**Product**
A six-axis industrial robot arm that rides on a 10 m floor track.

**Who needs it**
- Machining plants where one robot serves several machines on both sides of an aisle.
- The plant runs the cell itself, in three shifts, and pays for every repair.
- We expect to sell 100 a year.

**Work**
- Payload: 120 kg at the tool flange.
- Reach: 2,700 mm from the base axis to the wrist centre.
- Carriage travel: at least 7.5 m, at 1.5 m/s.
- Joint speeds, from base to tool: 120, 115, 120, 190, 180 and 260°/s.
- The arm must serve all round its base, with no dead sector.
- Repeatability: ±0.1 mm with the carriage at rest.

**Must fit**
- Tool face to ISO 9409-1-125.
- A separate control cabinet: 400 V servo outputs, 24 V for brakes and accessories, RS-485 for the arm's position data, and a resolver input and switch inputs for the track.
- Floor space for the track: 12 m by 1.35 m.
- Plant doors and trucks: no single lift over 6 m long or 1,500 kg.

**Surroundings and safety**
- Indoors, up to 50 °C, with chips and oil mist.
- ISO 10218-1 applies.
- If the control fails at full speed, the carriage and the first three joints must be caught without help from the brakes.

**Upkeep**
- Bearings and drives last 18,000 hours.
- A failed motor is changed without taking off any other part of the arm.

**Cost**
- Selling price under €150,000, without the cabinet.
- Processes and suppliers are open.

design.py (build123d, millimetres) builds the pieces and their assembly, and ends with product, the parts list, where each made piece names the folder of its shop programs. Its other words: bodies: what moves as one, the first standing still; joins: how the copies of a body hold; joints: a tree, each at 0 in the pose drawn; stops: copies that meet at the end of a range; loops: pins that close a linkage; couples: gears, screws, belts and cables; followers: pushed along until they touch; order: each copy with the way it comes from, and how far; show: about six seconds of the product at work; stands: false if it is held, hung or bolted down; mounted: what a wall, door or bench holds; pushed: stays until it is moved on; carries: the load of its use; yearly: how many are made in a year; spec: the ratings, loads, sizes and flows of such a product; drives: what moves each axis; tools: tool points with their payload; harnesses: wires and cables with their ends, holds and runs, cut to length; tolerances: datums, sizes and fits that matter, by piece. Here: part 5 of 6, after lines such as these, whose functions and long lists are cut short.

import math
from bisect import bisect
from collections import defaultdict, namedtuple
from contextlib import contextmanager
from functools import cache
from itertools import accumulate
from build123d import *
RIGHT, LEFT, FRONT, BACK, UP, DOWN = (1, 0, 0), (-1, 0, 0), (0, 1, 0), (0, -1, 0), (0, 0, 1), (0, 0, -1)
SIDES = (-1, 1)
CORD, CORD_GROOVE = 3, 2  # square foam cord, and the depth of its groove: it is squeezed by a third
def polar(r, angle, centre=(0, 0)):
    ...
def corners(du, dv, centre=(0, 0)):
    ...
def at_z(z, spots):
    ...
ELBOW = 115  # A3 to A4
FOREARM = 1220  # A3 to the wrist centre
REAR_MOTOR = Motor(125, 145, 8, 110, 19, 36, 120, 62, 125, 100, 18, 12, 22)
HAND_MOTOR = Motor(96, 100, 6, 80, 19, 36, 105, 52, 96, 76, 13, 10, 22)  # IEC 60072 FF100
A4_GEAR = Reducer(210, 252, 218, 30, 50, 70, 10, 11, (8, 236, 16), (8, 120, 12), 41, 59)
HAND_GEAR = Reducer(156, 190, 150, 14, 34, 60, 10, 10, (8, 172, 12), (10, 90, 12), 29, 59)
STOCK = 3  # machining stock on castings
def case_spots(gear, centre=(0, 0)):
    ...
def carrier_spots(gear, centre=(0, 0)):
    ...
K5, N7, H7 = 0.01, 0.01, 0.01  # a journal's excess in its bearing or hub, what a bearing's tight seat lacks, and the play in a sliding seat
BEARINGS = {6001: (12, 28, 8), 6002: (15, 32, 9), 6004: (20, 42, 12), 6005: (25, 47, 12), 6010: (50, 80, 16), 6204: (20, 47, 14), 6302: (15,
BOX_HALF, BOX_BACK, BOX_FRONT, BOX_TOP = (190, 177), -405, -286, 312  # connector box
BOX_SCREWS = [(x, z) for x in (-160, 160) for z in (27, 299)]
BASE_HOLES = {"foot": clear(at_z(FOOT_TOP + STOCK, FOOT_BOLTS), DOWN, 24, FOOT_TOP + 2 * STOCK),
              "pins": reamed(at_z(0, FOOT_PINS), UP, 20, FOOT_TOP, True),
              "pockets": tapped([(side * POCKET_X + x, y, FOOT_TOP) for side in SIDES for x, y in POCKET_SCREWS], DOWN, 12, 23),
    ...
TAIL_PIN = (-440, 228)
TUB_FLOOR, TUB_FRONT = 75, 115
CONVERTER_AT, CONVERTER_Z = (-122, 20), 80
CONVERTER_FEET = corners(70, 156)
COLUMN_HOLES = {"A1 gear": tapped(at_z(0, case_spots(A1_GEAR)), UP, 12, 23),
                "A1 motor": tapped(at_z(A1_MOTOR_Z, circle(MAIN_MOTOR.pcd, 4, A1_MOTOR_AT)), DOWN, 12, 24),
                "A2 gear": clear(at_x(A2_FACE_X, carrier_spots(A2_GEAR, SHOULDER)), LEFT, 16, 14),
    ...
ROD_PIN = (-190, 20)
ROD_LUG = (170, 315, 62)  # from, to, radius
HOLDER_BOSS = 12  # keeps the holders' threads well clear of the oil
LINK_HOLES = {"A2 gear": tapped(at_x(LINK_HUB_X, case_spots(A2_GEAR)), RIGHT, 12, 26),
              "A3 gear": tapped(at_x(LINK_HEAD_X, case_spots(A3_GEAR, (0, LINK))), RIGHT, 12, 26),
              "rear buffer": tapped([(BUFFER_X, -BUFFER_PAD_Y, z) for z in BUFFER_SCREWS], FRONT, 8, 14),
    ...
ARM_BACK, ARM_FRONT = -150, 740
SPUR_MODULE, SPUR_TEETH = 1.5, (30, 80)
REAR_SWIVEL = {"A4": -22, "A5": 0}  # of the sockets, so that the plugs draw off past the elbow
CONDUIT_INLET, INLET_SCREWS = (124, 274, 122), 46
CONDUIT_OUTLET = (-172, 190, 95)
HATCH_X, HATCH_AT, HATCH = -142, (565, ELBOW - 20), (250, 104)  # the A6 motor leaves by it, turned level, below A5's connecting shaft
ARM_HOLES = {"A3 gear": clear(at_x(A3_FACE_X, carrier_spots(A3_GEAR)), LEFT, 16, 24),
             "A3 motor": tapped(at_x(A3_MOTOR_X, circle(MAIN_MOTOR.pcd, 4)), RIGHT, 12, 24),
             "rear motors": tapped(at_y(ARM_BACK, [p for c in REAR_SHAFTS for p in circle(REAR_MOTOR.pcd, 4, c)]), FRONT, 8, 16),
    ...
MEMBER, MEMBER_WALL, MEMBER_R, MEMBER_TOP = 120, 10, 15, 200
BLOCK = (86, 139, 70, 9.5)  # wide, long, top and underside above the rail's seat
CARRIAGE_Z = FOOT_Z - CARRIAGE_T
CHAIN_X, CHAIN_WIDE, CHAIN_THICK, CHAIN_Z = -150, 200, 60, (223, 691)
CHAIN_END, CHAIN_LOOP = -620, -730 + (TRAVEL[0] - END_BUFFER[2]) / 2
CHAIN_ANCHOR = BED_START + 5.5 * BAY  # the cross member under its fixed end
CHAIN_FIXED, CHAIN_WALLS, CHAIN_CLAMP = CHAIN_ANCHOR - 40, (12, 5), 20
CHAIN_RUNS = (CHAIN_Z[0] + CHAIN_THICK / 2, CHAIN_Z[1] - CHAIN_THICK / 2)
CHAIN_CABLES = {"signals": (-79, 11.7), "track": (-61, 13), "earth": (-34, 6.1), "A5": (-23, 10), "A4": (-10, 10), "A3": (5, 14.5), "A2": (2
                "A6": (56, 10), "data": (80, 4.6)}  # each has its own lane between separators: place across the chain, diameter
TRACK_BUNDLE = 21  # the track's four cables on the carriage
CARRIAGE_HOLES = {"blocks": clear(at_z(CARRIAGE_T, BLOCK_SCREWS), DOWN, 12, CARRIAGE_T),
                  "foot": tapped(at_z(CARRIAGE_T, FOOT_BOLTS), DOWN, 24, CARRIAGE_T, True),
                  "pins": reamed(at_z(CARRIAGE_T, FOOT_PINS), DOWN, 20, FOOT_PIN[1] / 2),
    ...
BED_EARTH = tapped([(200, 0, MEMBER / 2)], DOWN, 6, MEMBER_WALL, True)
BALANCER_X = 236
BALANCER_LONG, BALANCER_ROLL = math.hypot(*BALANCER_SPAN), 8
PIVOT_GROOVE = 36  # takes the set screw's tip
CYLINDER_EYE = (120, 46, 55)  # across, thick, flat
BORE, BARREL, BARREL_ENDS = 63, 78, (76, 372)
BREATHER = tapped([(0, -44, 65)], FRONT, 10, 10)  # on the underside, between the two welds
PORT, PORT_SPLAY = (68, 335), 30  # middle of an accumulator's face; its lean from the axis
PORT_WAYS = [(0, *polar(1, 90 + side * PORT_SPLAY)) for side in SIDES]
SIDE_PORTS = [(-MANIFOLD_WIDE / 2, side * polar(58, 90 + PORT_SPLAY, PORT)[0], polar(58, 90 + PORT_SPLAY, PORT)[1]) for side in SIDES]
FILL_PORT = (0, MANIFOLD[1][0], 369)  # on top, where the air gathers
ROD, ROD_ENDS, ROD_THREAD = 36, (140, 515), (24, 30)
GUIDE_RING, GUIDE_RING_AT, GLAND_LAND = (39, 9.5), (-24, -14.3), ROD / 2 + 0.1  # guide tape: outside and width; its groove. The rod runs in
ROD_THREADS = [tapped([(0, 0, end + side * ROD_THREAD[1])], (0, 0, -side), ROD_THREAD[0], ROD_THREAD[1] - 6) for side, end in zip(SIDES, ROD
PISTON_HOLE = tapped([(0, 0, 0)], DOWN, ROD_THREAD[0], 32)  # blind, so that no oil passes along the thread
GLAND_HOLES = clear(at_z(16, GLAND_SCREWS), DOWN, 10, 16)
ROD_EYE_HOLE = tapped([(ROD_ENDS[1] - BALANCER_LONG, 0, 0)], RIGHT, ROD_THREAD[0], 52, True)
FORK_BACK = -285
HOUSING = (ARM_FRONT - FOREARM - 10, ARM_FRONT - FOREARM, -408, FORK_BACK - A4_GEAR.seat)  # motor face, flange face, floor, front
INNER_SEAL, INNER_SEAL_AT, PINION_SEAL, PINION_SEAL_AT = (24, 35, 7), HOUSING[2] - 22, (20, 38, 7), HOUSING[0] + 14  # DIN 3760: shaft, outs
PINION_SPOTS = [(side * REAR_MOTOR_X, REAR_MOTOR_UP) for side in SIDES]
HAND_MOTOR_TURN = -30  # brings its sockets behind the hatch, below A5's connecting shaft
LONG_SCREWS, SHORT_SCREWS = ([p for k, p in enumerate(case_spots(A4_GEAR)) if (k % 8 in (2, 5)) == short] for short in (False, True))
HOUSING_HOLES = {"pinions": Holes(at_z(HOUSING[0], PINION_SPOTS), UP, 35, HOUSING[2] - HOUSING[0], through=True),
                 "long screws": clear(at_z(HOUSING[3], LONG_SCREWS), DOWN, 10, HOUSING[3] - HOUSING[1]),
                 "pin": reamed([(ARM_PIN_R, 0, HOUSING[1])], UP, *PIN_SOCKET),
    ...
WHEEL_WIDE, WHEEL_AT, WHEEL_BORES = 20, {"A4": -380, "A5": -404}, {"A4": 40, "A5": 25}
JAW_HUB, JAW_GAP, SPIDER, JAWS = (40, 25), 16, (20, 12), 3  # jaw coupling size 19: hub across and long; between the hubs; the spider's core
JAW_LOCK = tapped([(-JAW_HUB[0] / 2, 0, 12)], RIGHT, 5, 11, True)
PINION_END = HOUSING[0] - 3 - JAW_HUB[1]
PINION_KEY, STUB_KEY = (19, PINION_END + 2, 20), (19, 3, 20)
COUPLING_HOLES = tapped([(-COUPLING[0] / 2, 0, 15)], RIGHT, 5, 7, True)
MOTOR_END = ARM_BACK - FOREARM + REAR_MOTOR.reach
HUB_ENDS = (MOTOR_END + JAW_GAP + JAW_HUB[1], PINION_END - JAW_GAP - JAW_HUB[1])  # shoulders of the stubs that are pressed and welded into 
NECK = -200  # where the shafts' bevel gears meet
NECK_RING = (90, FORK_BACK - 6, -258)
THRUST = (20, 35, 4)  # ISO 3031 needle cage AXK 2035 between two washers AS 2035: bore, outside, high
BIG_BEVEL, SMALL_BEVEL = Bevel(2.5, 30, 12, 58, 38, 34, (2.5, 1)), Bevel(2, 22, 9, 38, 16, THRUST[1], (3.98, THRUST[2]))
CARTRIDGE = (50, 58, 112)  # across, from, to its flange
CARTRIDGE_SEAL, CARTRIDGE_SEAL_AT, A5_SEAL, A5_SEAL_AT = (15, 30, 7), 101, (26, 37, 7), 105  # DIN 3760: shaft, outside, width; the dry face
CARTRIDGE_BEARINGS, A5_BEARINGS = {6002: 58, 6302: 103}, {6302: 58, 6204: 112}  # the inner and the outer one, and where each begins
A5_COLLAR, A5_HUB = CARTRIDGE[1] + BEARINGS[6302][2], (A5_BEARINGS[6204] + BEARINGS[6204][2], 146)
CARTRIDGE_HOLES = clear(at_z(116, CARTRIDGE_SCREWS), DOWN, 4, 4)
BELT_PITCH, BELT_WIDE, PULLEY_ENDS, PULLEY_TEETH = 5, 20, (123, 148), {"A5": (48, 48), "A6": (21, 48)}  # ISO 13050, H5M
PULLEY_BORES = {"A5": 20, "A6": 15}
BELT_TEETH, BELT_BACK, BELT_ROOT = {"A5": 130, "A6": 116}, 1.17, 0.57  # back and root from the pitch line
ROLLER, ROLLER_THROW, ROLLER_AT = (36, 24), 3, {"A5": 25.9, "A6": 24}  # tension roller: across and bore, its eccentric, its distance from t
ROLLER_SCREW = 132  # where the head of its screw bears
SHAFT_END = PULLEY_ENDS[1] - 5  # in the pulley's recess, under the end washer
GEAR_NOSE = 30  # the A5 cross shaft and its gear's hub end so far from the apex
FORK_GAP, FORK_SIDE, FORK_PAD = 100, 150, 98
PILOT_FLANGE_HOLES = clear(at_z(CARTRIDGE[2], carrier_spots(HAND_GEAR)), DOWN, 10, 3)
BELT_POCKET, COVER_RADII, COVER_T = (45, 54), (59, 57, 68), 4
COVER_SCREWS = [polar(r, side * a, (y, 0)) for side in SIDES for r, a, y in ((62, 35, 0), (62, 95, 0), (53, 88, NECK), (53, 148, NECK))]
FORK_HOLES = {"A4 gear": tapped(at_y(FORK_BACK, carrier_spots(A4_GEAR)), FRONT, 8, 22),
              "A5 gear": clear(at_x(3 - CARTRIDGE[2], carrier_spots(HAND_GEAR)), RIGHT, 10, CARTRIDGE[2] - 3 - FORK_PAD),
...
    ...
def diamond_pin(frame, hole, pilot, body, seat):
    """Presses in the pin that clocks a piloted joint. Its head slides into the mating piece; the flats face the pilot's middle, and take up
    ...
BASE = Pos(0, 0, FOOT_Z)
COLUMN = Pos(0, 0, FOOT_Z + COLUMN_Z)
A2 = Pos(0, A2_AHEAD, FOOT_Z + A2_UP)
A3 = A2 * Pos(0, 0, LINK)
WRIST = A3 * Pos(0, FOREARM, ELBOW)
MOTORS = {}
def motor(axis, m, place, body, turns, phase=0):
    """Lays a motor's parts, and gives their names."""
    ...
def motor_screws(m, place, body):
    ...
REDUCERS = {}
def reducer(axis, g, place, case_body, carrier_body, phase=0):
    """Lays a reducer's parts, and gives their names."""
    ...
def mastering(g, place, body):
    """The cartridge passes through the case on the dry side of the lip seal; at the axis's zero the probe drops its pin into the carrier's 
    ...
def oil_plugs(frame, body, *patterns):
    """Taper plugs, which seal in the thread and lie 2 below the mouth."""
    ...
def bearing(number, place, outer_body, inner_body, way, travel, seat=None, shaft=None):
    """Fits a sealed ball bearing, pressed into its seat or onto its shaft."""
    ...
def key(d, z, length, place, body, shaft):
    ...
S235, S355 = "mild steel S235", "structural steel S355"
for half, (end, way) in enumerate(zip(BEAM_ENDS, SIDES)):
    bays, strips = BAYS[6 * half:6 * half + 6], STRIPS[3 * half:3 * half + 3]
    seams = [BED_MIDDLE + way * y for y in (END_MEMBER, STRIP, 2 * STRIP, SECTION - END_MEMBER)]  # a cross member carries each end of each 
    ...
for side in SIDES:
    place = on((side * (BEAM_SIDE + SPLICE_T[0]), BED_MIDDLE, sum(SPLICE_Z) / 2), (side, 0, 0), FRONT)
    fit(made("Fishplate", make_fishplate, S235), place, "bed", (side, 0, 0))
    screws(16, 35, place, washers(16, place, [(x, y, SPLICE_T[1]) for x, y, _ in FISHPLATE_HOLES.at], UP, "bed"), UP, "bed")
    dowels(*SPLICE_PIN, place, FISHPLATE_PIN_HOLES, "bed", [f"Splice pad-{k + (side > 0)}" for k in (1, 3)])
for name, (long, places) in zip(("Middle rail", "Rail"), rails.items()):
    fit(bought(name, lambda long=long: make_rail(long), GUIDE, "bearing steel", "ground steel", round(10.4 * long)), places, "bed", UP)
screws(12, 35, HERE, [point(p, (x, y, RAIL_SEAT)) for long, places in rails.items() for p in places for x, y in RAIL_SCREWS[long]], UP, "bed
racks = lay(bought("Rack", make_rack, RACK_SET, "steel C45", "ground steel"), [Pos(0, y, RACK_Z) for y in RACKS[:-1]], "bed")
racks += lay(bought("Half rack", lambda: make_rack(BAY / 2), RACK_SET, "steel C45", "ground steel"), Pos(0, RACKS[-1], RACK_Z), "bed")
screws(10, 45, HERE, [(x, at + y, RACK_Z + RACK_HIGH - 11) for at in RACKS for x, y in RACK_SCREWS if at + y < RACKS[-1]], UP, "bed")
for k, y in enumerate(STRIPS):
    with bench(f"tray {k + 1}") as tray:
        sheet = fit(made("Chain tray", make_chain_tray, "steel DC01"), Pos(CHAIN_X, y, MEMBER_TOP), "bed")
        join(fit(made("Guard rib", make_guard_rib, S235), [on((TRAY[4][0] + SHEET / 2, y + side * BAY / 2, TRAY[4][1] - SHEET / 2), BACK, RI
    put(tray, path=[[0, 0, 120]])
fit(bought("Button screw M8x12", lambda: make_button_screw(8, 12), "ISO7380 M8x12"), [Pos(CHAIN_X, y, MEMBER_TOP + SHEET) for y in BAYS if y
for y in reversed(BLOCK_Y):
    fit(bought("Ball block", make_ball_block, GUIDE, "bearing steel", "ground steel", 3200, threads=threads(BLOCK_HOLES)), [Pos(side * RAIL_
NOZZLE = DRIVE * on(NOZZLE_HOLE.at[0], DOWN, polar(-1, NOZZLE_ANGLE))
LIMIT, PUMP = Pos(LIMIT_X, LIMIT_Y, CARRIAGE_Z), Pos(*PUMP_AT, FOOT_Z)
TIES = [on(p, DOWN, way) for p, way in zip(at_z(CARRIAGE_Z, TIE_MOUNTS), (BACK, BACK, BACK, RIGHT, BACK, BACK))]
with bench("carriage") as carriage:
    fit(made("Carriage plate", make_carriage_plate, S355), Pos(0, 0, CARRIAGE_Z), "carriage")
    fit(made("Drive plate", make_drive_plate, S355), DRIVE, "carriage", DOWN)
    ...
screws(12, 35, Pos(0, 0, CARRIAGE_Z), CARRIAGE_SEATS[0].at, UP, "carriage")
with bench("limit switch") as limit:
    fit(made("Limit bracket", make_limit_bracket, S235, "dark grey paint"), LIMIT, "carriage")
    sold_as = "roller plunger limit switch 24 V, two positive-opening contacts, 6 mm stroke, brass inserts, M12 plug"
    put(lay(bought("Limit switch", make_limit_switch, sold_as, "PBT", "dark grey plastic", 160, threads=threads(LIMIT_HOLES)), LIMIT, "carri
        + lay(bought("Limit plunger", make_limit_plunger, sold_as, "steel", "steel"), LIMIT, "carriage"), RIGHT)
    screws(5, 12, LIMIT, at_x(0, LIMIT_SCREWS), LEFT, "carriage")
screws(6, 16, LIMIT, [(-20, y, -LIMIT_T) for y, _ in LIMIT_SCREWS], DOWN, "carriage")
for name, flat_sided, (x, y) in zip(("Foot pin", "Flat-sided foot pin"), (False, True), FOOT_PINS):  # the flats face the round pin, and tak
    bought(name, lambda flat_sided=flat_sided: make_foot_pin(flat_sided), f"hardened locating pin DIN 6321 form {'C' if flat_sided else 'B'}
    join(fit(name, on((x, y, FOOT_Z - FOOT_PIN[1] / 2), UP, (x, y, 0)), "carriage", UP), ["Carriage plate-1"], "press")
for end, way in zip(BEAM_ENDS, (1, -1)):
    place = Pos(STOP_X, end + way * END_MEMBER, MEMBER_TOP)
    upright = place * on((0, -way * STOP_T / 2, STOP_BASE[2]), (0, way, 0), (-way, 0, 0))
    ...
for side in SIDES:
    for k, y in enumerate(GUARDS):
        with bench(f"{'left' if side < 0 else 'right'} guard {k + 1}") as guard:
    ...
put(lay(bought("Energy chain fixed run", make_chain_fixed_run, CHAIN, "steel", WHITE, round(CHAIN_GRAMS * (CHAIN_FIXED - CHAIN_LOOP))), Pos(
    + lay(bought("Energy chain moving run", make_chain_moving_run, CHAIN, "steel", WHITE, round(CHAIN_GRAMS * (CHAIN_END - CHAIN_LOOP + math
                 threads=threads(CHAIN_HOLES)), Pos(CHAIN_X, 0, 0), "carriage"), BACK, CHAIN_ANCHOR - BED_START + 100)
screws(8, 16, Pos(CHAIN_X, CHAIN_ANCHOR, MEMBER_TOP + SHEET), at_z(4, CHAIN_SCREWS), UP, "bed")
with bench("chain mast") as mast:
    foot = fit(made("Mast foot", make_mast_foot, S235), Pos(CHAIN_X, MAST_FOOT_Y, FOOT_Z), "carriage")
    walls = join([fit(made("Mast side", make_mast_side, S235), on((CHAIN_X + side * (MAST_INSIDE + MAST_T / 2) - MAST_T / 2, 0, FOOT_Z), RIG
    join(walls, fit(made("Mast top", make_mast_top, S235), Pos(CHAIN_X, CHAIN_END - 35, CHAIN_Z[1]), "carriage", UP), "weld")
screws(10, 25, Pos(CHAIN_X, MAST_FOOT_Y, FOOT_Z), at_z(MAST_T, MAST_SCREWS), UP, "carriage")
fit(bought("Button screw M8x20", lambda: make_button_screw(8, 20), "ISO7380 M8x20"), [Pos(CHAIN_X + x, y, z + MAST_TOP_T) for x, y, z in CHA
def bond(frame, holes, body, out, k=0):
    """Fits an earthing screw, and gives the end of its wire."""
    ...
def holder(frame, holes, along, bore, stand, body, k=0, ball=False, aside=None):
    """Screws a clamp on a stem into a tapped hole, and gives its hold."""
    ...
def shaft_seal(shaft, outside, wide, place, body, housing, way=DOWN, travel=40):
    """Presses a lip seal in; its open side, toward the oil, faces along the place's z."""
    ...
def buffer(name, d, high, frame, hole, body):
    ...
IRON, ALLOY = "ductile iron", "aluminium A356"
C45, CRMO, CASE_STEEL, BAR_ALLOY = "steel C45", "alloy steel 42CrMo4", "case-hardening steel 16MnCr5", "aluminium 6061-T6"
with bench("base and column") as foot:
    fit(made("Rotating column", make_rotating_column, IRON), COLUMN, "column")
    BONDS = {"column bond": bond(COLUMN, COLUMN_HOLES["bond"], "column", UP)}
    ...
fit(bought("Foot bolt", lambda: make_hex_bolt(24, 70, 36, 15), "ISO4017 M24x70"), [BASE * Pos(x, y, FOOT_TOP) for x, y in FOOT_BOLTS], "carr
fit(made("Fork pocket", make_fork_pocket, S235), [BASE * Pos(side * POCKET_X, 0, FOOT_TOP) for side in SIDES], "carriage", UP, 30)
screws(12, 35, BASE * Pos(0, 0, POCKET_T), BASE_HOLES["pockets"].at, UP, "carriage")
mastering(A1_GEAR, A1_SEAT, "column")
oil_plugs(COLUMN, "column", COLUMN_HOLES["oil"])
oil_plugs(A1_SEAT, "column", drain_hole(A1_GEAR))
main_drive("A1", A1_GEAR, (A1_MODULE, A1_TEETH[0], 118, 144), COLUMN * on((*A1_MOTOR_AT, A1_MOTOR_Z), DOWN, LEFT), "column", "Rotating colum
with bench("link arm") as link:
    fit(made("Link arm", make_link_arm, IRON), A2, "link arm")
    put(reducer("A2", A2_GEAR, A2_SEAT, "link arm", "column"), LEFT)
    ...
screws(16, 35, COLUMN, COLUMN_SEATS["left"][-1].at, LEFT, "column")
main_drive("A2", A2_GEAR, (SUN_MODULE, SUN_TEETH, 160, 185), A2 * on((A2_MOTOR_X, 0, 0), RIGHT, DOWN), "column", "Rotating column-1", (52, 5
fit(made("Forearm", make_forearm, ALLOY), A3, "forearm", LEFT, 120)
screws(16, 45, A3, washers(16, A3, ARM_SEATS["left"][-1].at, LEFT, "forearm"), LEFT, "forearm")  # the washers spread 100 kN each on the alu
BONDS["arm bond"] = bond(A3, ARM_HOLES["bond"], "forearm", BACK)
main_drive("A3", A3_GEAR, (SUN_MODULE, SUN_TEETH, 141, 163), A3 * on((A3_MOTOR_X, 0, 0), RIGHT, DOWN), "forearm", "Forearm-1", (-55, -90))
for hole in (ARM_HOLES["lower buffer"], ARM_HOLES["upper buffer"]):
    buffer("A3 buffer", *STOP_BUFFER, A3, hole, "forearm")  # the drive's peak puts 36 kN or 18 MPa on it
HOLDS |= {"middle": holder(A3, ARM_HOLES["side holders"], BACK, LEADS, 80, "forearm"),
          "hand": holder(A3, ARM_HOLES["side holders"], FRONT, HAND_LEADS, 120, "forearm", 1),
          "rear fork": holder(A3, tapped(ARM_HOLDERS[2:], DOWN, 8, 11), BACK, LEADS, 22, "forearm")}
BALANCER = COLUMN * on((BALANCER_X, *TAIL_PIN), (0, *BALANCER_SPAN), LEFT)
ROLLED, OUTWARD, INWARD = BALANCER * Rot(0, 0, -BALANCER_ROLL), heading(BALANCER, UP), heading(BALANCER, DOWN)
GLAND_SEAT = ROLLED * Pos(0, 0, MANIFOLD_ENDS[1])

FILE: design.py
with bench("counterbalance") as balancer:
    barrel = fit(made("Cylinder barrel", make_cylinder_barrel, S355), BALANCER, "cylinder")
    bottom = join(fit(made("Cylinder base", make_cylinder_base, S355), BALANCER, "cylinder", INWARD), barrel, "weld")
    eye = join(fit(made("Cylinder eye", make_cylinder_eye, S355), BALANCER * on((0, 0, 0), LEFT, UP), "cylinder", INWARD), bottom, "weld")
    join(fit(made("Manifold", make_manifold, S355), ROLLED, "cylinder", OUTWARD), barrel, "weld")
    fit(bought("Breather", lambda: make_plug(10, 8, 14, 6, 5), "sintered breather plug M10", "brass", "bronze", threads=stud(10, 8)), BALANCER * on(BREATHER.at[0], BACK), "cylinder", heading(BALANCER, BACK), 15)
    for way in (LEFT, RIGHT):
        join(fit("Pivot bush", BALANCER * on((0, 0, 0), way), "cylinder", heading(BALANCER, way)), eye, "press")
    with bench("piston and rod") as ram:
        fit(made("Piston rod", make_piston_rod, C45, "chrome", threads=threads(*ROD_THREADS, male=True)), BALANCER, "piston rod")
        fit(made("Piston", make_piston, "cast iron", "steel", threads=threads(PISTON_HOLE)), BALANCER * Pos(0, 0, ROD_ENDS[0]), "piston rod", INWARD)
        fit(bought("Piston seal", lambda: make_cup_seal(BORE - 10, BORE, 7), "hydraulic piston seal 63 x 53 x 7, fabric-reinforced NBR u-cup with back-up ring, 400 bar", "rubber NBR", "black rubber"), BALANCER * Pos(0, 0, ROD_ENDS[0] - 14), "piston rod", INWARD)
    put(ram, OUTWARD, 380)
    with bench("gland") as gland:
        fit(made("Rod gland", make_rod_gland, IRON), GLAND_SEAT, "cylinder")
        fit(bought("Rod guide ring", make_guide_ring, "slit guide ring 36 x 39 x 9.5, of bronze-filled PTFE tape 1.5 thick", "PTFE", "brown plastic", flexible=True),
            GLAND_SEAT * Pos(0, 0, GUIDE_RING_AT[0]), "cylinder", INWARD)
        fit(bought("Rod seal", lambda: make_cup_seal(ROD, ROD + 10, 7), "hydraulic rod seal 36 x 46 x 7, fabric-reinforced NBR u-cup with back-up ring, 400 bar", "rubber NBR", "black rubber"), GLAND_SEAT * on((0, 0, 2), DOWN), "cylinder", OUTWARD)
        fit(bought("Rod wiper", lambda: make_cup_seal(ROD, ROD + 8, 4), "rod wiper 36 x 44 x 4, NBR", "rubber NBR", "black rubber"), GLAND_SEAT * Pos(0, 0, 9.5), "cylinder", OUTWARD)
        fit(bought("Gland O-ring", lambda: make_o_ring(58, 3), "ORING 58x3"), GLAND_SEAT * Pos(0, 0, -24), "cylinder", INWARD)
    put(gland, OUTWARD, 160)
    screws(10, 35, GLAND_SEAT, GLAND_HOLES.at, UP, "cylinder")
    eye = fit(made("Rod eye", make_rod_eye, C45, threads=threads(ROD_EYE_HOLE)), BALANCER * on((0, 0, BALANCER_LONG), LEFT, UP), "piston rod", OUTWARD)
    for way in (LEFT, RIGHT):
        join(fit("Pivot bush", BALANCER * on((0, 0, BALANCER_LONG), way), "piston rod", heading(BALANCER, way)), eye, "press")
    for side, way in zip(SIDES, PORT_WAYS):
        place = ROLLED * on((0, side * PORT[0], PORT[1]), [-v for v in way])
        fit(bought("Accumulator", make_accumulator, "hydraulic diaphragm accumulator 0.75 litre, 330 bar, nitrogen, M18x1.5", "steel", WHITE, threads=stud(18, 12)), place, "cylinder", heading(place, UP), 20)
    fit(bought("Filling valve", lambda: make_plug(14, 12, 19, 22, 6), "hydraulic test and filling coupling M14x1.5 with check valve and cap, 400 bar", "steel", "zinc steel", threads=stud(14, 12)),
        ROLLED * on(FILL_PORT, FRONT), "cylinder", heading(ROLLED, FRONT), 20)
    fit(bought("Rupture disc", lambda: make_plug(14, 12, 22, 14, 8), "rupture disc plug M14x1.5, 315 bar", "steel", "zinc steel", threads=stud(14, 12)), ROLLED * on(SIDE_PORTS[0], LEFT), "cylinder", heading(ROLLED, LEFT), 20)
    fit(bought("Pressure gauge", make_pressure_gauge, "pressure gauge 63, 0 to 400 bar, back entry, on swivel elbow M14x1.5", "stainless steel", WHITE, 330, threads=stud(14, 12)),
        ROLLED * on(SIDE_PORTS[1], LEFT, UP), "cylinder", heading(ROLLED, LEFT), 20)
put(balancer, turn={"at": point(A2, (BALANCER_X, *ROD_PIN)), "axis": list(LEFT), "angle": 13}, path=[[0, -130, 0], [250, 0, 0]])
for frame, face, pin, lock, carrier in ((COLUMN, BALANCER_X + CYLINDER_EYE[1] / 2 + 0.2, TAIL_PIN, COLUMN_HOLES["pin lock"], "column"), (A2, ROD_LUG[1] - STOCK, ROD_PIN, LINK_HOLES["pin lock"], "link arm")):
    fit(made("Pivot pin", make_pivot_pin, CASE_STEEL, "ground steel"), frame * on((face, *pin), RIGHT), carrier, RIGHT, 220)
    set_screw(10, 30, frame * on((lock.at[0][0], *pin), [-v for v in lock.way]) * Pos(0, 0, PIVOT_GROOVE / 2), carrier, 50)

# In-line wrist. It has two oil rooms: housing, A4 reducer and neck, which the tube shaft joins, and the swing head with its two reducers. A lip seal closes each shaft that leaves
# them, so that belts and motors stay dry; cartridges and spigots go in with liquid sealant. 42CrMo4 bar is bought tempered.
# Keys carry the shafts' torque; the light press of gears and pulleys only centres them, and each goes on up to a shoulder or a bearing's ring.
SHAFT = WRIST * on((0, 0, 0), FRONT, LEFT)
SIDE_OF, GEARS, PULLEYS, BELTS, ROLLERS, PINION_HUBS = {"A5": LEFT, "A6": RIGHT}, {}, {}, {}, {}, {}


def bevel(g, bore, place, body):
    role = "Driving" if body in ("A5 tube", "A6 rotor", "A6 pulley shaft") else "Driven"
    name = bought(f"{role} mitre gear {g.teeth}", lambda: make_bevel_gear(g, bore), f"matched mitre gear pair, module {g.module}, {g.teeth} teeth, hardened and lapped, keyed", "steel 16MnCr5", "steel")
    GEARS[body], = lay(name, place, body)
    return [GEARS[body]]


def keyed(kind, name, maker, place, body, way=None):
    """A shaft with its keys."""
    shaft = fit(made(name, maker, CRMO, "steel"), place, body, way)
    return shaft, [lambda seat=seat: key(*seat, place, body, shaft) for seat in keyed_shafts()[kind][1]]


def cartridge(place, turn, carrier, body):
    """A shaft in two bearings in a flanged sleeve, built aside and screwed in."""
    spun, plain = place * Rot(0, 0, turn), body == "A5 cross shaft"
    (first, first_at), (second, second_at) = (A5_BEARINGS if plain else CARTRIDGE_BEARINGS).items()
    with bench(f"{body} cartridge") as unit:
        shaft, keys = keyed("pulley", "Pulley shaft", make_pulley_shaft, spun, body) if plain else keyed("bevel", "Bevel shaft", make_bevel_shaft, spun, body)
        inner, _ = bearing(first, place * Pos(0, 0, first_at), carrier, body, DOWN if plain else UP, 100, shaft=shaft)
        name = made("A5 cartridge", make_a5_cartridge, C45, "steel") if plain else made("Bearing cartridge", make_bearing_cartridge, C45, "steel")
        housing = fit(name, place, carrier, heading(place, UP), 100)
        join(inner, housing, "press")
        if carrier == "fork":
            seal, at = (A5_SEAL, A5_SEAL_AT) if plain else (CARTRIDGE_SEAL, CARTRIDGE_SEAL_AT)
            shaft_seal(*seal, place * on((0, 0, at), DOWN), carrier, housing[0], travel=60)
        bearing(second, place * Pos(0, 0, second_at), carrier, body, UP, 50, seat=housing, shaft=shaft)
        fit(made("Cartridge shim", make_cartridge_shim, "stainless steel 304", "steel"), place * Pos(0, 0, CARTRIDGE[2]), carrier, heading(place, DOWN), 110)
        for fit_key in keys:
            fit_key()
        if not plain:
            join(put(bevel(SMALL_BEVEL, 12, spun, body), heading(place, DOWN), 30), shaft, "press")
    put(unit, heading(place, UP), 160)
    screws(4, 12, place, CARTRIDGE_HOLES.at, UP, carrier)
    return shaft


def coupling(place, body, way):
    """A keyed sleeve, and a step for its set screw."""
    return fit(made("Coupling", make_coupling, CRMO, "blackened steel"), place, body, way), lambda: set_screw(5, 6, place * on((-(19 + K5) / 2, 0, COUPLING_HOLES.at[0][2]), LEFT), body)


def end_screw(place, body, travel=60):
    """A washer and a screw in the end of a shaft."""
    fit(bought("End washer 6", lambda: make_ring(18, 1.6, 6.4, 0), "large or penny washer ISO7093 M6, 18 x 1.6, zinc steel", "steel", "zinc steel"), place, body, heading(place, UP), travel)
    button_screws(6, 10, place, [(0, 0, 1.6)], body)


def circlip(place, body, way):
    fit(bought("Circlip 20", make_circlip, "shaft circlip DIN 471 20 x 1.2, groove 19 x 1.3", "spring steel", "blackened steel", flexible=True), place, body, way, 40)


def pulley(axis, flanged):
    teeth, bore, recessed = PULLEY_TEETH[axis][not flanged], PULLEY_BORES[axis], axis == "A5"
    return bought(f"{'Pulley' if flanged else 'Recessed pulley' if recessed else 'Plain pulley'} {teeth}", lambda: make_pulley(teeth, flanged, bore),
                  f"timing pulley HTD 5M, {teeth} teeth, 20 mm belt, {'two' if flanged else 'no'} flanges, {'recessed web, ' * recessed}bore {bore}, keyway", "steel C45", "blackened steel")


def jaw_hub(place, body, shaft):
    """Half of a jaw coupling, pressed onto its keyed shaft and locked by a set screw."""
    hub = join(fit(bought("Jaw hub", make_jaw_hub, "hub of backlash-free jaw coupling size 19, steel, bore 19 with keyway", "steel", "blackened steel", threads=threads(JAW_LOCK)),
                   place, body, heading(place, UP), 40), shaft, "press")
    set_screw(5, 10, place * on((-(19 + K5) / 2, 0, JAW_LOCK.at[0][2]), LEFT), body)
    return hub


def driven_turn(axis):
    _, r1, top, run, first = belt_line(axis)
    return (top + math.degrees((run - first) / r1)) % (360 / PULLEY_TEETH[axis][1])


diamond_pin(A3, ARM_HOLES["wrist pin"], (0, ARM_FRONT, ELBOW), "forearm", ["Forearm-1"])

with bench("wrist") as wrist:
    fork = fit(made("Wrist fork", make_wrist_fork, ALLOY), WRIST, "fork")
    NECKS = {axis: WRIST * on((0, NECK, 0), way, FRONT) for axis, way in SIDE_OF.items()}
    HUBS = {axis: WRIST * on((0, 0, 0), way, FRONT) for axis, way in SIDE_OF.items()}
    HALF_TOOTH = {"A5": 180 / BIG_BEVEL.teeth, "A6": 180 / SMALL_BEVEL.teeth}
    shafts = {"A5 cross shaft": cartridge(NECKS["A5"], HALF_TOOTH["A5"], "fork", "A5 cross shaft")}
    # The large mitre gear comes in by the neck; it is drawn onto its shaft and screwed fast through the other cartridge's seat
    join(put(bevel(BIG_BEVEL, 15, NECKS["A5"] * Rot(0, 0, HALF_TOOTH["A5"]), "A5 cross shaft"), path=[[36, 0, 0], [0, -140, 0]]), shafts["A5 cross shaft"], "press")
    end_screw(NECKS["A5"] * on((0, 0, GEAR_NOSE), DOWN), "A5 cross shaft", 200)
    shafts["A6 cross shaft"] = cartridge(NECKS["A6"], HALF_TOOTH["A6"], "fork", "A6 cross shaft")

    A4_SEAT, A5_SEAT, A6_SEAT = WRIST * on((0, FORK_BACK, 0), BACK, LEFT), WRIST * on((-FORK_PAD, 0, 0), RIGHT, FRONT), WRIST * on((0, FLANGE_BACK, 0), BACK, LEFT)
    LAST_TURN = HALF_TOOTH["A6"] - driven_turn("A6")
    with bench("swing head") as swing:
        head = fit(made("Swing head", make_swing_head, ALLOY), WRIST, "swing head")
        _, trunnion = bearing(6010, HUBS["A6"] * Pos(0, 0, HEAD_SIDES[1] - 24), "swing head", "fork", UP, 40, seat=head)
        shaft_seal(*BEARINGS[6010][:2], 7, HUBS["A6"] * on((0, 0, HEAD_SIDES[1] - 0.5), DOWN), "swing head", head[0])
        shafts["A6 input"] = cartridge(SHAFT, LAST_TURN, "swing head", "A6 input")
        for axis, place, carrier, turn in (("A5", A5_SEAT, "fork", -driven_turn("A5")), ("A6", A6_SEAT, "flange", -LAST_TURN)):
            put(reducer(axis, HAND_GEAR, place, "swing head", carrier, turn), heading(place, DOWN), 80)
            screws(8, 35, place, at_z(HAND_GEAR.back, case_spots(HAND_GEAR)), DOWN, "swing head")
            mastering(HAND_GEAR, place, "swing head")
        with bench("tool flange") as unit:  # its pin is pressed in on the anvil, so that no force passes the reducer's bearings
            diamond_pin(SHAFT, TOOL_PIN, (0, 0, FLANGE_BACK), "flange", fit(made("Tool flange", make_tool_flange, C45, "steel"), SHAFT, "flange"))
        put(unit, FRONT)
        screws(8, 25, SHAFT, TOOL_SEATS[0].at, UP, "flange")
        for hole in (HEAD_HOLES["lower buffer"], HEAD_HOLES["upper buffer"]):
            buffer("A5 buffer", *HEAD_BUFFER, WRIST, hole, "swing head")
        oil_plugs(WRIST, "swing head", HEAD_HOLES["oil"])
    put(swing, FRONT, 220)
    with bench("pilot flange") as unit:
        flange = fit(made("Pilot flange", make_pilot_flange, CRMO, "steel"), HUBS["A5"], "fork")
        shaft_seal(*A5_SEAL, HUBS["A5"] * on((0, 0, A5_SEAL_AT), DOWN), "fork", flange[0], UP)
        _, ring = bearing(6204, HUBS["A5"] * Pos(0, 0, A5_BEARINGS[6204]), "fork", "A5 input", UP, 50, seat=flange)
        shafts["A5 input"], keys = keyed("input", "A5 input shaft", make_a5_input_shaft, HUBS["A5"] * Rot(0, 0, driven_turn("A5")), "A5 input", RIGHT)
        join(ring, shafts["A5 input"], "press")
        for fit_key in keys:
            fit_key()
    # Trunnion, diamond pin and pilot line the head up before its screws go in. At 40 kN each on the dry, milled pad these hold 3,200 N m by friction, against A5's peak of 2,000.
    shafts["A6 pulley shaft"] = cartridge(HUBS["A6"], driven_turn("A6"), "fork", "A6 pulley shaft")
    diamond_pin(WRIST, FORK_HOLES["A5 pin"], (-FORK_PAD, 0, 0), "fork", fork)
    put(unit, LEFT, 120)
    screws(10, 30, HUBS["A5"], PILOT_FLANGE_HOLES.at, UP, "fork")
    oil_plugs(WRIST, "fork", FORK_HOLES["oil"])
    for axis in SIDE_OF:
        join([REDUCERS[axis]["input"]], shafts[f"{axis} input"], "press")
    # The pulley on A5 has no flanges. The belt is laid round the flanged one, and slides on together with it, slack, before the roller goes in.
    # Tensioned for the peak torque, A5's belt puts 1,490 N on a 6204 and A6's 950 N on a 6302: at a mean quarter of top speed they last 27,000 and 22,000 hours.
    for axis, (neck, hub) in (("A5", ("A5 cross shaft", "A5 input")), ("A6", ("A6 cross shaft", "A6 pulley shaft"))):
        places = {neck: NECKS[axis] * Rot(0, 0, HALF_TOOTH[axis]), hub: HUBS[axis] * Rot(0, 0, driven_turn(axis))}
        PULLEYS[hub], = join(fit(pulley(axis, False), places[hub], hub, SIDE_OF[axis]), shafts[hub], "press")
        with bench(f"{axis} belt") as unit:
            PULLEYS[neck], = join(fit(pulley(axis, True), places[neck], neck), shafts[neck], "press")
            sold_as = f"timing belt round-tooth 5 mm, 20 wide, endless, {BELT_TEETH[axis] * BELT_PITCH} long, {BELT_TEETH[axis]} teeth, carbon cords"
            BELTS[axis], = fit(bought(f"{axis} belt", lambda axis=axis: make_belt(axis), sold_as, "rubber", "black rubber", flexible=True), HUBS[axis], "fork", SIDE_OF[axis])
        put(unit, SIDE_OF[axis])
        for shaft, place in places.items():
            if axis == "A5":
                circlip(place * Pos(0, 0, A5_HUB[1] + 0.05), shaft, SIDE_OF[axis])
            else:
                end_screw(place * Pos(0, 0, SHAFT_END), shaft)
        place, sold_as = HUBS[axis] * Pos(NECK / 2, -ROLLER_AT[axis]), "tension roller 36 x 22 on sealed ball bearings, with eccentric hub"
        roller, _ = put(lay(bought("Tension roller", make_tension_roller, sold_as, "steel", "steel"), place, f"{axis} roller")
                        + lay(bought("Roller eccentric", make_roller_eccentric, sold_as, "steel", "blackened steel"), place, "fork"), SIDE_OF[axis])
        ROLLERS[axis] = roller, place * Pos(0, 0, sum(PULLEY_ENDS) / 2)
        screws(6, 30, place, [(ROLLER_THROW, 0, ROLLER_SCREW)], UP, "fork")
        fit(bought("Fork seal", lambda: make_seal_cord(fork_groove()), "closed-cell NBR foam cord 3 x 3, 730 long", "foam", "black rubber"), HUBS[axis] * Pos(0, 0, FORK_SIDE - CORD_GROOVE), "fork", SIDE_OF[axis])
        fit(made("Fork cover", make_fork_cover, "aluminium 5052-H32"), HUBS[axis] * Pos(0, 0, FORK_SIDE), "fork", SIDE_OF[axis])
        button_screws(5, 12, HUBS[axis], at_z(FORK_SIDE + COVER_T, COVER_SCREWS), "fork")

    APEX = WRIST * on((0, NECK, 0), BACK, LEFT)
    with bench("inner shaft") as unit:
        inner, inner_keys = keyed("inner", "A6 inner shaft", make_a6_inner_shaft, SHAFT, "A6 rotor")
        with bench("tube shaft") as sleeved:
            tube, keys = keyed("tube", "A5 tube shaft", make_a5_tube_shaft, SHAFT, "A5 tube")
            with bench("neck ring") as ringed:  # the bearing is pressed in by its outer ring, and then onto the tube by its inner ring, before the gear covers it
                ring = fit(made("Neck ring", make_neck_ring, C45, "steel"), SHAFT, "fork")
                bearing(6005, SHAFT * Pos(0, 0, NECK_RING[2] - 12), "fork", "A5 tube", UP, 40, seat=ring, shaft=tube)
            put(ringed, FRONT, 80)
            keys[1]()
            join(put(bevel(BIG_BEVEL, 25, APEX, "A5 tube"), FRONT), tube, "press")
        put(sleeved, FRONT, 300)
        for fit_key in inner_keys:
            fit_key()
        # The small mitre gear's thrust, 110 N at most, goes through a needle bearing into the large one, and from there into the neck ring's shoulder
        place, sold_as = APEX * Pos(0, 0, BIG_BEVEL.front - THRUST[2]), "needle thrust bearing AXK 2035 with two washers AS 2035, 20 x 35 x 4"
        put(lay(bought("Thrust bearing cage", lambda: make_ring(THRUST[1], THRUST[2] - 1.03, THRUST[0], 0.2), sold_as, "bearing steel"), place, "A6 rotor")
            + lay(bought("Thrust bearing washer", lambda: make_ring(THRUST[1], 1, THRUST[0] + 0.1, 0), sold_as, "bearing steel"), place * Pos(0, 0, THRUST[2] - 1), "A5 tube"), FRONT, 100)
        join(put(bevel(SMALL_BEVEL, 12, APEX, "A6 rotor"), FRONT, 100), inner, "press")
        # The pilot bearing is pressed onto the shaft here, by its inner ring; its outer ring slides into the fork
        bearing(6001, SHAFT * Pos(0, 0, NECK + 49), "fork", "A6 rotor", UP, 30, shaft=inner)
    put(unit, BACK, 160)
    put(reducer("A4", A4_GEAR, A4_SEAT, "forearm", "fork"), BACK, 180)
    screws(8, 80, A4_SEAT, at_z(A4_GEAR.length - 10, carrier_spots(A4_GEAR)), UP, "fork")
    mastering(A4_GEAR, A4_SEAT, "forearm")
    join(fit(made("A4 wheel", make_a4_wheel, CASE_STEEL, "steel"), SHAFT * Pos(0, 0, WHEEL_AT["A4"]), "A4 input", BACK, 110), [REDUCERS["A4"]["input"]], "press")
    keys[0]()
    join(fit(made("A5 wheel", make_a5_wheel, CASE_STEEL, "steel"), SHAFT * Pos(0, 0, WHEEL_AT["A5"]), "A5 tube", BACK, 90), tube, "press")
    SPINDLES = {axis: SHAFT * Pos(*spot) * Rot(0, 0, mesh_phase(*SPUR_TEETH, *spot)) for axis, spot in zip(WHEEL_AT, PINION_SPOTS)}
    with bench("wrist housing") as unit:
        housing = fit(made("Wrist housing", make_wrist_housing, BAR_ALLOY), SHAFT, "forearm")
        oil_plugs(SHAFT, "forearm", HOUSING_HOLES["oil in"], HOUSING_HOLES["oil out"])
        shaft_seal(*INNER_SEAL, SHAFT * Pos(0, 0, INNER_SEAL_AT), "forearm", housing[0], UP, 110)
        _, ring = bearing(6005, SHAFT * Pos(0, 0, HOUSING[2] - 12), "forearm", "A5 tube", UP, 100, seat=housing)
        join(ring, tube, "glue")  # a sliding fit with retaining compound: the housing goes on by hand, while the pinions are turned into mesh
        for (axis, place), maker in zip(SPINDLES.items(), (make_a4_pinion_shaft, make_a5_pinion_shaft)):
            _, ring = bearing(6004, place * Pos(0, 0, HOUSING[2] - 12), "forearm", f"{axis} rotor", UP, 100, seat=housing)
            pinion = fit(made(f"{axis} pinion shaft", maker, CASE_STEEL, "steel"), place, f"{axis} rotor", FRONT, 200)
            join(ring, pinion, "press")
            shaft_seal(*PINION_SEAL, place * Pos(0, 0, PINION_SEAL_AT), "forearm", housing[0], travel=70)
            bearing(6004, place * Pos(0, 0, HOUSING[0]), "forearm", f"{axis} rotor", DOWN, 60, seat=housing, shaft=pinion)
            circlip(place * Pos(0, 0, HOUSING[0] - 1.25), f"{axis} rotor", BACK)
            key(*PINION_KEY, place, f"{axis} rotor", pinion)
            PINION_HUBS[axis] = jaw_hub(place * on((0, 0, PINION_END + JAW_HUB[1]), DOWN, RIGHT), f"{axis} rotor", pinion)
    put(unit, BACK, 140)
    screws(8, 35, SHAFT, at_z(FORK_BACK - A4_GEAR.back, SHORT_SCREWS), UP, "forearm")
    with bench("A6 motor") as unit:
        place = SHAFT * Pos(0, 0, HOUSING[0]) * Rot(0, 0, HAND_MOTOR_TURN)
        put(motor("A6", HAND_MOTOR, place, "forearm", (180, 180), -HAND_MOTOR_TURN))
        _, fit_lock = coupling(SHAFT * Pos(0, 0, HOUSING[0] + 5), "A6 rotor", FRONT)
        fit_lock()
    put(unit, BACK, 80)
    motor_screws(HAND_MOTOR, place, "forearm")
put(wrist, FRONT, 200)
for side in SIDES:
    screws(8, 180, SHAFT, at_z(FORK_BACK - A4_GEAR.back, [p for p in LONG_SCREWS if p[1] * side > 0]), UP, "forearm", (0, 0, side * 120))

# The two motors behind the elbow. Each connecting shaft floats between two jaw couplings, which bear 0.9 degrees out of line and still drive by their jaws if a spider fails.
# The front one plugs together, so that motor and shaft draw out backward.
for (axis, spindle), spot in zip(SPINDLES.items(), PINION_SPOTS):
    place, rotor = SHAFT * Pos(*spot, ARM_BACK - FOREARM) * Rot(0, 0, -90), f"{axis} rotor"
    with bench(f"{axis} motor") as unit:
        put(motor(axis, REAR_MOTOR, place, "forearm", [REAR_SWIVEL[axis]] * 2, 90 + mesh_phase(*SPUR_TEETH, *spot)))
        mates = jaw_hub(spindle * Pos(0, 0, MOTOR_END - JAW_HUB[1]), rotor, [MOTORS[axis]["rotor"]]), PINION_HUBS[axis]
        with bench(f"{axis} connecting shaft") as line:
            shaft = fit(made("Connecting shaft", make_connecting_shaft, S355, "steel"), spindle, rotor)
            ends = [spindle * on((0, 0, z), way, RIGHT, 180 / JAWS) for z, way in zip(HUB_ENDS, (DOWN, UP))]
            stubs = [join(fit(made("Shaft stub", make_shaft_stub, S355, "steel"), end, rotor, heading(end, UP)), shaft, "weld") for end in ends]
            for end, stub, mate in zip(ends, stubs, mates):
                key(*STUB_KEY, end, rotor, stub)
                hub = jaw_hub(end, rotor, stub)
                spider = fit(bought("Coupling spider", make_spider, "spider of backlash-free jaw coupling size 19, polyurethane 98 Shore A, 21 N m rated, 42 N m peak", "TPU", "red plastic"),
                             end * Pos(0, 0, JAW_HUB[1] + (JAW_GAP - SPIDER[1]) / 2), rotor, heading(end, UP), 20)
                join(spider * 2, hub + mate, "press")
        put(line, FRONT)
    put(unit, BACK, 900)
    motor_screws(REAR_MOTOR, place, "forearm")

# Holders, sockets, converter and covers
def round_sockets(places, wall, body):
    """M12 sockets, and a step that screws their nuts on."""
    name = bought("M12 socket", make_round_socket, "M12 panel connector, 8 pins, screened, rear mount, 30 V, 2 A", "brass", "nickel", 14, threads=[{"male": True, "d": 12, "pitch": 1, "from": [0, 0, 0], "to": [0, 0, M12_MOUTH]}])
    return lay(name, places, body), lambda: fit(bought("Socket nut", lambda: make_nut(12, 18, 6), "ISO4035 M12x1"), [p * Pos(0, 0, wall) for p in places], body, heading(places[0], UP), 25)


HOLDS |= {"riser": holder(COLUMN, COLUMN_HOLES["riser"], UP, CONDUIT, TUB_FRONT, "column", ball=True, aside=(0, 0, 400)),
          "tub": holder(COLUMN, COLUMN_HOLES["tub holder"], BACK, CONDUIT, CONDUIT_Z, "column"),
          "side": holder(COLUMN, COLUMN_HOLES["side holder"], FRONT, CONDUIT, 120, "column"),
          "hub": holder(A2, LINK_HOLES["holders"], UP, CONDUIT, 80 - HOLDER_BOSS, "link arm"),
          "head": holder(A2, LINK_HOLES["holders"], UP, CONDUIT, 95 - HOLDER_BOSS, "link arm", 1, True)}
INLET, OUTLET = A3 * on(CONDUIT_INLET, RIGHT, FRONT), A3 * on(CONDUIT_OUTLET, LEFT, FRONT)
inlet, = fit(bought("Conduit inlet", lambda: make_conduit_fitting(CONDUIT, 22), "flanged conduit fitting NW 26, split, with gasket", "PA6", "white plastic"), INLET, "forearm", RIGHT)
screws(5, 12, INLET, at_z(5, corners(INLET_SCREWS, INLET_SCREWS)), UP, "forearm")
outlet, = fit(bought("Conduit outlet", lambda: make_conduit_fitting(THIN_CONDUIT, 12), "flanged conduit fitting NW 16, split, with gasket", "PA6", "white plastic"), OUTLET, "forearm", LEFT)
screws(5, 12, OUTLET, at_z(5, corners(INLET_SCREWS, INLET_SCREWS)), UP, "forearm")
HOLDS |= {"inlet": {"by": inlet, "at": point(INLET, (0, 0, 8)), "along": list(LEFT)}, "outlet": {"by": outlet, "at": point(OUTLET, (0, 0, 6)), "along": list(LEFT)}}
TRACK_HOLDS = {"flank": holder(BASE, BASE_HOLES["clip"], FRONT, TRACK_BUNDLE, 30, "carriage"),
               "deck": holder(Pos(0, 0, CARRIAGE_Z), CARRIAGE_HOLES["holder"], (1, 1, 0), TRACK_BUNDLE, 58, "carriage", aside=(-450, 0, 90))}
TIE_HOLDS = {f"tie {k + 1}": {"tie": name, "at": point(TIES[k], (0, 0, 12 - min(k, 1) * 2)), "along": heading(TIES[k], RIGHT), "after": name} for k, name in enumerate(tie_mounts)}
fit(bought("Earth bolt", lambda: make_hex_bolt(10, 10, 16, 6.4), "ISO4017 M10x10"), [COLUMN * on(p, LEFT) for p in COLUMN_HOLES["earth"].at], "column", LEFT, 20)
EARTH_POINTS = {name: bond(BASE, BASE_HOLES["earth"], "carriage", DOWN, k) for k, name in enumerate(["base bond", *(f"{name} root" for name in BONDS)])}
BED_BOND = bond(Pos(0, CHAIN_ANCHOR, MEMBER_TOP - MEMBER / 2), BED_EARTH, "bed", FRONT)

BOX = COLUMN * Pos(*CONVERTER_AT, CONVERTER_Z)
with bench("resolver converter") as converter:
    with bench("converter board") as card:
        board = fit(made("Converter board", make_converter_board, "FR4", "green"), BOX * Pos(0, 0, CONVERTER_ROOMS[0][2] - BOARD[2]), "column")
        board_sockets, fit_nuts = round_sockets([BOX * Pos(*p) for p in CONVERTER_HOLES["sockets"].at], 4, "column")
        join(put(board_sockets, UP), board, "solder")
    put(card)
    fit(made("Converter box", make_converter_box, BAR_ALLOY), BOX, "column", UP)
    screws(3, 8, BOX * Pos(0, 0, -BOARD[2]), CONVERTER_HOLES["board"].at, DOWN, "column")
    fit_nuts()
    fit(bought("Converter seal", lambda: make_seal_cord(converter_groove()), "closed-cell NBR foam cord 3 x 3, 440 long", "foam", "black rubber"), BOX * Pos(0, 0, CORD_GROOVE - CORD), "column", DOWN)
put(converter, UP, 400)
screws(5, 35, BOX, at_z(CONVERTER[2], CONVERTER_FEET), UP, "column", (0, 0, 400))

# The connector panel and the forearm's hatch are guards over insulated cable; the sockets are potted behind
PANEL = BASE * on((0, BOX_BACK, 0), BACK, RIGHT)
POWER, DATA = PANEL * Pos(*POWER_SOCKET_AT, COVER_SHEET), PANEL * Pos(*DATA_SOCKET_AT)
with bench("connector panel") as panel:
    fit(made("Box cover", make_box_cover, S235), PANEL, "carriage")
    fit(bought("Power socket", make_power_socket, "heavy-duty bulkhead connector 24B, earthed frame of six modules: 3 x 4 poles 830 V 40 A, 2 x 8 poles 500 V 16 A, 12 brake poles 10 A", "aluminium", "grey paint", 420), POWER, "carriage", BACK)
    screws(4, 8, POWER, at_z(4, POWER_SOCKET_SCREWS), UP, "carriage")
    data_socket, fit_nuts = round_sockets([DATA], COVER_SHEET, "carriage")
    put(data_socket, FRONT)
    panel_nut, = fit_nuts()
put(panel, path=[[0, -22, 0], [0, 0, 20], [720, 0, 0]])
button_screws(6, 12, PANEL, at_z(COVER_SHEET, BOX_SCREWS), "carriage", [[0, -22, 0], [720, 0, 0]])
LID = A3 * on((HATCH_X, *HATCH_AT), LEFT, FRONT)
fit(made("Hatch cover", make_hatch_cover, "aluminium 5052-H32"), LID, "forearm", LEFT)
button_screws(5, 12, LID, at_z(COVER_SHEET, corners(HATCH[0] + 12, HATCH[1] + 12)), "forearm")

# Harnesses
AXES = ("A1", "A2", "A3", "A4", "A5", "A6")
AMPS = {"track": 18, "A1": 18, "A2": 18, "A3": 18, "A4": 8, "A5": 8, "A6": 5}
ARM_CORES, CHAIN_CORES = {18: 4, 8: 1.5, 5: 1}, {18: 6, 8: 1.5, 5: 1.5}  # mm2 by amps, with all axes loaded: thin-walled PTFE wire in the arm, and the motor cables' cores
# Power socket. Poles 1 to 12 (40 A, to 6 mm2): phases and earth of A1 to A3, a module each. 13 to 28 (16 A, to 4 mm2): those of A4 to A6, and four spare.
# 29 to 40 (10 A): the brakes. 41 is the frame's leading earth contact; the hood's glands take the screens.
BRAKE_POLE, EARTH_POLE = 29, 41
POLES = {axis: [*range(4 * k + 1, 4 * k + 5), BRAKE_POLE + 2 * k, BRAKE_POLE + 2 * k + 1] for k, axis in enumerate(AXES)}
POWER_CORES = {"U": "black", "V": "brown", "W": "grey", "PE": "green-yellow", "BR+": "red", "BR-": "blue"}
SIGNAL_COLOURS = ("white", "brown", "green", "yellow", "grey", "pink", "blue", "red")  # DIN 47100
SIGNAL_CABLE, SENSOR_CABLE = "8x0.14 screened twisted-pair robot cable", "4x0.34 screened robot cable"
DATA_CABLE, DATA_NETS = ("4x0.14 screened twisted-pair robot cable", CHAIN_CABLES["data"][1]), ("+24V", "GND", "BUS_A", "BUS_B")
HOSE, THIN_HOSE = "white conduit 26", "white conduit 16"


def resolver_nets(axis):
    return [f"{axis}_{net}" for net in ("EXC", "EXCN", "SIN", "SINN", "COS", "COSN", "TEMP")] + ["GND"]


def power_cores(axis, sections):
    """Net, colour, section and current of each of a motor's six power contacts."""
    return [(f"{axis}_{net}" if net != "PE" else net, colour, 0.5 if "BR" in net else sections[AMPS[axis]], 1.2 if "BR" in net else 0 if net == "PE" else AMPS[axis]) for net, colour in POWER_CORES.items()]


def cable(kind, d, start, end, nets, amps=0.1, first=1):
    return {"kind": kind, "d": d, "from": start, "to": end, "cores": [[net, str(first + k), str(k + 1), SIGNAL_COLOURS[k], amps] for k, net in enumerate(nets)]}


def end_at(copy, by, place, at=(0, 0, 0), out=UP, **more):
    return {"on": copy, "by": by, "at": point(place, at), "out": heading(place, out), **more}


def motor_ends(axis):
    return {f"{axis} {use}": end_at(name, by, place, out=RIGHT, keyed=f"lead length and the sleeve marked {axis}")
            for (name, place), (use, by) in zip(MOTORS[axis]["sockets"], (("power", "M23 6"), ("resolver", "M23 8")))}


def led(frame, *points):
    return [point(frame, p) for p in points]


def braided(*via):
    return {"via": list(via), "cover": "grey braid"}


def servo_cable(axis, sections, end, poles):
    """Three phases and earth, and a brake pair in a screen of its own, under a common screen."""
    return {"kind": f"4x{sections[AMPS[axis]]}+2x0.5 screened chain-flex robot cable", "d": CHAIN_CABLES[axis][1], "from": f"{axis} cabinet", "to": end,
            "cores": [[net, str(k + 1), str(pole), f"{colour} {mm2} mm2", amps] for k, (pole, (net, colour, mm2, amps)) in enumerate(zip(poles, power_cores(axis, sections)))]}


def chained(name, lanes, ends, holds, runs, cables, wires=()):
    """A harness that comes from the cabinet and runs through its lanes of the energy chain."""
    (low, high), fixed, moving = CHAIN_RUNS, CHAIN_FIXED - CHAIN_CLAMP / 2, CHAIN_END - CHAIN_CLAMP / 2
    harness = {"name": name, "ends": dict(ends), "holds": dict(holds), "runs": list(runs), "cables": cables, "wires": list(wires)}
    for lane in lanes:
        x = CHAIN_X + CHAIN_CABLES[lane][0]
        bend = [[x, *polar((high - low) / 2, angle, (CHAIN_LOOP, (low + high) / 2))] for angle in (270, 180, 90)]
        harness["ends"][f"{lane} cabinet"] = {"by": "open", "at": [x, CHAIN_FIXED + 50, low], "out": list(BACK)}
        harness["holds"] |= {f"{lane} fixed": {"by": "Energy chain fixed run-1", "at": [x, fixed, low], "along": list(BACK)},
                             f"{lane} moving": {"by": "Energy chain moving run-1", "at": [x, moving, high], "along": list(BACK)}}
        harness["runs"] += [[f"{lane} cabinet", 60, f"{lane} fixed"],
                            {"via": [f"{lane} fixed", round(fixed + moving - 2 * CHAIN_LOOP + math.pi * (high - low) / 2), *bend, f"{lane} moving"], "chain": True}]
    return harness


CONTACTS = [(axis, k + 1, POLES[axis][k], *core) for axis in AXES for k, core in enumerate(power_cores(axis, ARM_CORES))]
MOTOR_LEADS = {"A1": 255, "A2": 255, "A3": 255, "A4": 260, "A5": 260, "A6": 260, "earth": 265}  # free between the chain and the hood
ARM_HARNESS = {
    "name": "Arm",
    "after": "@resolver converter",
    "ends": {"power": end_at("Power socket-1", "lead", POWER, (0, 0, -10), DOWN, pins={str(k + 1): point(POWER, (k % 4 * 8 - 12, k // 4 * 9 - 45, -10)) for k in range(EARTH_POLE)}),
             "data": end_at(data_socket[0], "lead", DATA, (0, 0, -10), DOWN),
             **BONDS, **EARTH_POINTS,
             **{f"{name} input": end_at(copy, "M12 8", BOX * Pos(0, 0, M12_MOUTH), p, keyed=f"the sleeve marked {name}", after="Socket nut-1")
                for name, copy, p in zip(BOARD_SOCKETS, board_sockets, CONVERTER_HOLES["sockets"].at)},
             **{name: end for axis in AXES for name, end in motor_ends(axis).items()}},
    "holds": {**HOLDS, "elbow fork": {"at": point(A3, (-118, 220, -80)), "along": [0.4, -0.7, -0.55]}},
    "runs": [braided("power", 270, *led(BASE, (-100, -340, 98), (-30, -280, 76)), "base"),
             ["power", 265, *led(BASE, (-90, -350, 125), (0, -322, 160)), "base bond"],
             ["data", 340, *led(BASE, (-60, -345, 215), (-25, -322, 100)), "base"],
             *[[f"{name} root", long, *led(BASE, (0.8 * x, y - 20, 160), (0.3 * x, y - 6, 88)), "base"] for name, (x, y, _), long in zip(BONDS, BASE_HOLES["earth"].at[1:], (275, 290, 305))],
             # Through A1 the wires lie loose in a conduit, whose upper end swivels in its ball holder. Each twists by itself: 185 degrees on the 530 along the axis are 350 a metre,
             # where the thickest, the data cable, bears 390
             {"via": ["base", 760, *led(BASE, (0, -110, 72), (0, -32, 104), (0, 0, 180), (0, 0, 420), (-22, 0, 590)), "riser"], "cover": HOSE},
             ["riser", 315, *led(COLUMN, (0, 25, 365), (45, 85, 300)), "column bond"],
             braided("riser", 315, *led(COLUMN, (-36, 25, 385), (-62, 70, 365), (-64, 30, 320)), "A1 power"),
             braided("riser", 490, *led(COLUMN, (-50, 25, 385), (-88, 65, 330), (-92, 95, 220), (-100, 205, 190)), "A2 power"),
             ["riser", 330, *led(COLUMN, (-55, 20, 375), (-95, 55, 310)), "data input"],
             {"via": ["riser", 520, *led(COLUMN, (-45, -6, 385), (-95, -28, 405), (-135, -55, 340), (-120, -75, 210), (-92, -115, 148)), "tub"], "cover": THIN_HOSE},

             {"via": ["A1 input", 385, *led(COLUMN, (-112, 30, 300), (-105, 0, 420), (-72, -55, 440)), "A1 resolver"], "cover": "white conduit 10"},
             ["A2 input", 245, *led(COLUMN, (-144, 105, 205), (-138, 200, 192)), "A2 resolver"],
             *[[f"{axis} input", long, *led(BOX, (x + 2, y - 40, 115 + (y + 42) / 2), (x / 3 + 22, -135, 78)), "tub"] for (axis, (x, y)), long in zip(list(BOARD_SOCKETS.items())[3:], (240, 250, 195, 210))],
             {"via": ["tub", 286, *led(COLUMN, (-80, -275, 116), (-58, -350, 80)), "back", 195, "corner", 430, *led(COLUMN, (315, -335, 58), (360, -220, 58)), "side",
                      660, *led(COLUMN, (320, 170, 50), (270, 335, 120), (263, 340, 250)), "hub", 1115, *led(A2, (280, 0, 400), (305, 0, 950), (325, 0, 1050)), "head",
                      ELBOW_LOOP, *led(A3, (325, 35, 100), (305, 200, 125), (300, 400, 90), (225, 350, 105)), "inlet"], "cover": HOSE},
             ["hub", 195, *led(A2, (240, 25, 105), (200, 50, 90)), "link bond"],  # it leaves the conduit by a split in the clamp
             braided("inlet", 255, *led(A3, (50, 285, 115), (-20, 350, 98)), "hand"),
             ["hand", 175, *led(A3, (0, 455, 90), (60, 445, 90)), "arm bond"],
             braided("hand", 120, "A6 power"),
             ["hand", 115, "A6 resolver"],
             braided("inlet", 185, *led(A3, (45, 262, 112)), "middle", 240, *led(A3, (3, 90, 140)), "rear fork"),
             *[braided("rear fork", 245, *led(A3, (side * 25, -85, 132), (side * 64 + shift, -125, 100)), f"{axis} {use}")
               for axis, side in (("A4", 1), ("A5", -1)) for use, shift in (("power", 10), ("resolver", -10))],
             braided("inlet", 345, *led(A3, (30, 260, 115), (-90, 195, 97)), "outlet"),
             {"via": ["outlet", 305, *led(A3, (-222, 200, 85), (-222, 250, 58), (-172, 290, 28)), "elbow fork"], "cover": THIN_HOSE},
             braided("elbow fork", 175, *led(A3, (-45, 135, -108)), "A3 power"),
             ["elbow fork", 145, "A3 resolver"]],
    "wires": [*[[net, f"power.{pole}", f"{axis} power.{pin}", f"{mm2} mm2 flex PTFE {colour}", amps] for axis, pin, pole, net, colour, mm2, amps in CONTACTS],
              ["PE", f"power.{EARTH_POLE}", "base bond.1", "10 mm2 flex green-yellow"],
              *[["PE", f"{name} root.1", f"{name}.1", "4 mm2 flex PTFE green-yellow"] for name in BONDS]],
    "cables": [cable(*DATA_CABLE, "data", "data input", DATA_NETS, 0.3), *[cable(SIGNAL_CABLE, 5.4, f"{axis} input", f"{axis} resolver", resolver_nets(axis)) for axis in AXES]],
}
OIL_PORTS = {f"block {k + 1}": end_at(f"Ball block-{k + 1}", "fitting", place, (0, way * (BLOCK[1] / 2 + 12), BLOCK[2] - 17), (0, way, 0), after="@carriage")
             for k, (place, way) in enumerate(zip(PLACES["Ball block"], (-1, -1, 1, 1)))}
OIL_PORTS["pinion"] = end_at("Pinion nozzle-1", "fitting", NOZZLE, (-16, 0, 10), LEFT, after=tie_mounts[-1])
HARNESSES = [
    ARM_HARNESS,
    chained("Motor cable", MOTOR_LEADS, {"base": end_at("Power socket-1", f"heavy-duty {EARTH_POLE}", POWER, (0, 0, POWER_SOCKET[2]), row=list(RIGHT), exit=list(UP))}, {},
            [[f"{lane} moving", long, "base"] for lane, long in MOTOR_LEADS.items()],
            [servo_cable(axis, CHAIN_CORES, "base", POLES[axis]) for axis in AXES], [["PE", "earth cabinet.1", f"base.{EARTH_POLE}", "10 mm2 flex green-yellow"]]),
    {"name": "Bed earth",
     "ends": {"cabinet": {"by": "open", "at": point(Pos(*BED_BOND["at"]), (0, 130, -100)), "out": list(UP)}, "bed": BED_BOND},
     "runs": [["cabinet", 190, "bed"]],
     "wires": [["PE", "cabinet.1", "bed.1", "6 mm2 flex green-yellow"]]},
    chained("Data cable", ["data"], {"base": end_at(data_socket[0], "M12 8", DATA, (0, 0, M12_MOUTH), after=panel_nut)}, {}, [["data moving", 172, "base"]], [cable(*DATA_CABLE, "data cabinet", "base", DATA_NETS, 0.3)]),
    chained("Track", ["track", "signals"], {**motor_ends("track"), "limit": end_at("Limit switch-1", "M12 4", LIMIT, (16, 34, -45), FRONT, after="Limit switch-1"), "pump": end_at("Lubricator-1", "M12 4", PUMP, (0, -43, 62), BACK)}, TRACK_HOLDS,
            [["track moving", 675, [-215, -480, 650], [-240, -385, 622], [-275, -200, 540], "flank"],
             braided("signals moving", 675, [-236, -480, 650], [-262, -385, 622], [-290, -200, 540], "flank"),
             braided("flank", 465, [-255, 200, 495], [-185, 385, 455], "deck"),
             ["deck", 290, [-50, 530, 430], [-5, 592, 465], "track power"],
             ["deck", 275, [-70, 465, 465], [-10, 480, 545], "track resolver"],
             ["deck", 160, [-122, 510, 442], "pump"],
             ["deck", 580, [-60, 470, 405], [100, 470, 386], [235, 515, 400], [257, 520, 350], [280, 490, 300], "limit"]],
            [servo_cable("track", ARM_CORES, "track power", range(1, 7)),
             cable(SIGNAL_CABLE, 5.4, "signals cabinet", "track resolver", resolver_nets("track")),
             cable(SENSOR_CABLE, 5.7, "signals cabinet", "limit", ("+24V", "LIMIT_B", "GND", "LIMIT_A"), first=9),
             cable(SENSOR_CABLE, 5.7, "signals cabinet", "pump", ("+24V", "PUMP_RUN", "GND", "OIL_LEVEL"), 0.5, 13)]),
    {"name": "Lubrication",
     "ends": {**{f"meter {k + 1}": end_at("Lubricator-1", "fitting", PUMP, (x, -60, 27), BACK, after="Lubricator-1") for k, x in enumerate((-32, 32, -16, 16, 0))}, **OIL_PORTS},
     "holds": TIE_HOLDS,
     "runs": [*[[f"meter {k + 1}", 255, [-130, 550, 385], [-130, 540, 335], [-130, 490, 320], "tie 1"] for k in range(len(OIL_PORTS))],
              ["tie 1", 445, [-200, 320, 325], [-390, 370, 330], "block 1"],
              ["tie 1", 392, [-240, 250, 328], "tie 2", 290, "tie 3", 166, "block 3"],
              ["tie 1", 378, [-50, 310, 326], "tie 4", 345, [370, 340, 330], "block 2"],
              ["tie 4", 288, [310, 235, 330], "tie 5", 290, "tie 6", 166, "block 4"],
              ["tie 4", 275, [240, 340, 325], [215, 425, 305], "pinion"]],
     "cables": [{"kind": "PA hose", "d": 4, "from": f"meter {k + 1}", "to": port} for k, port in enumerate(OIL_PORTS)]},
]
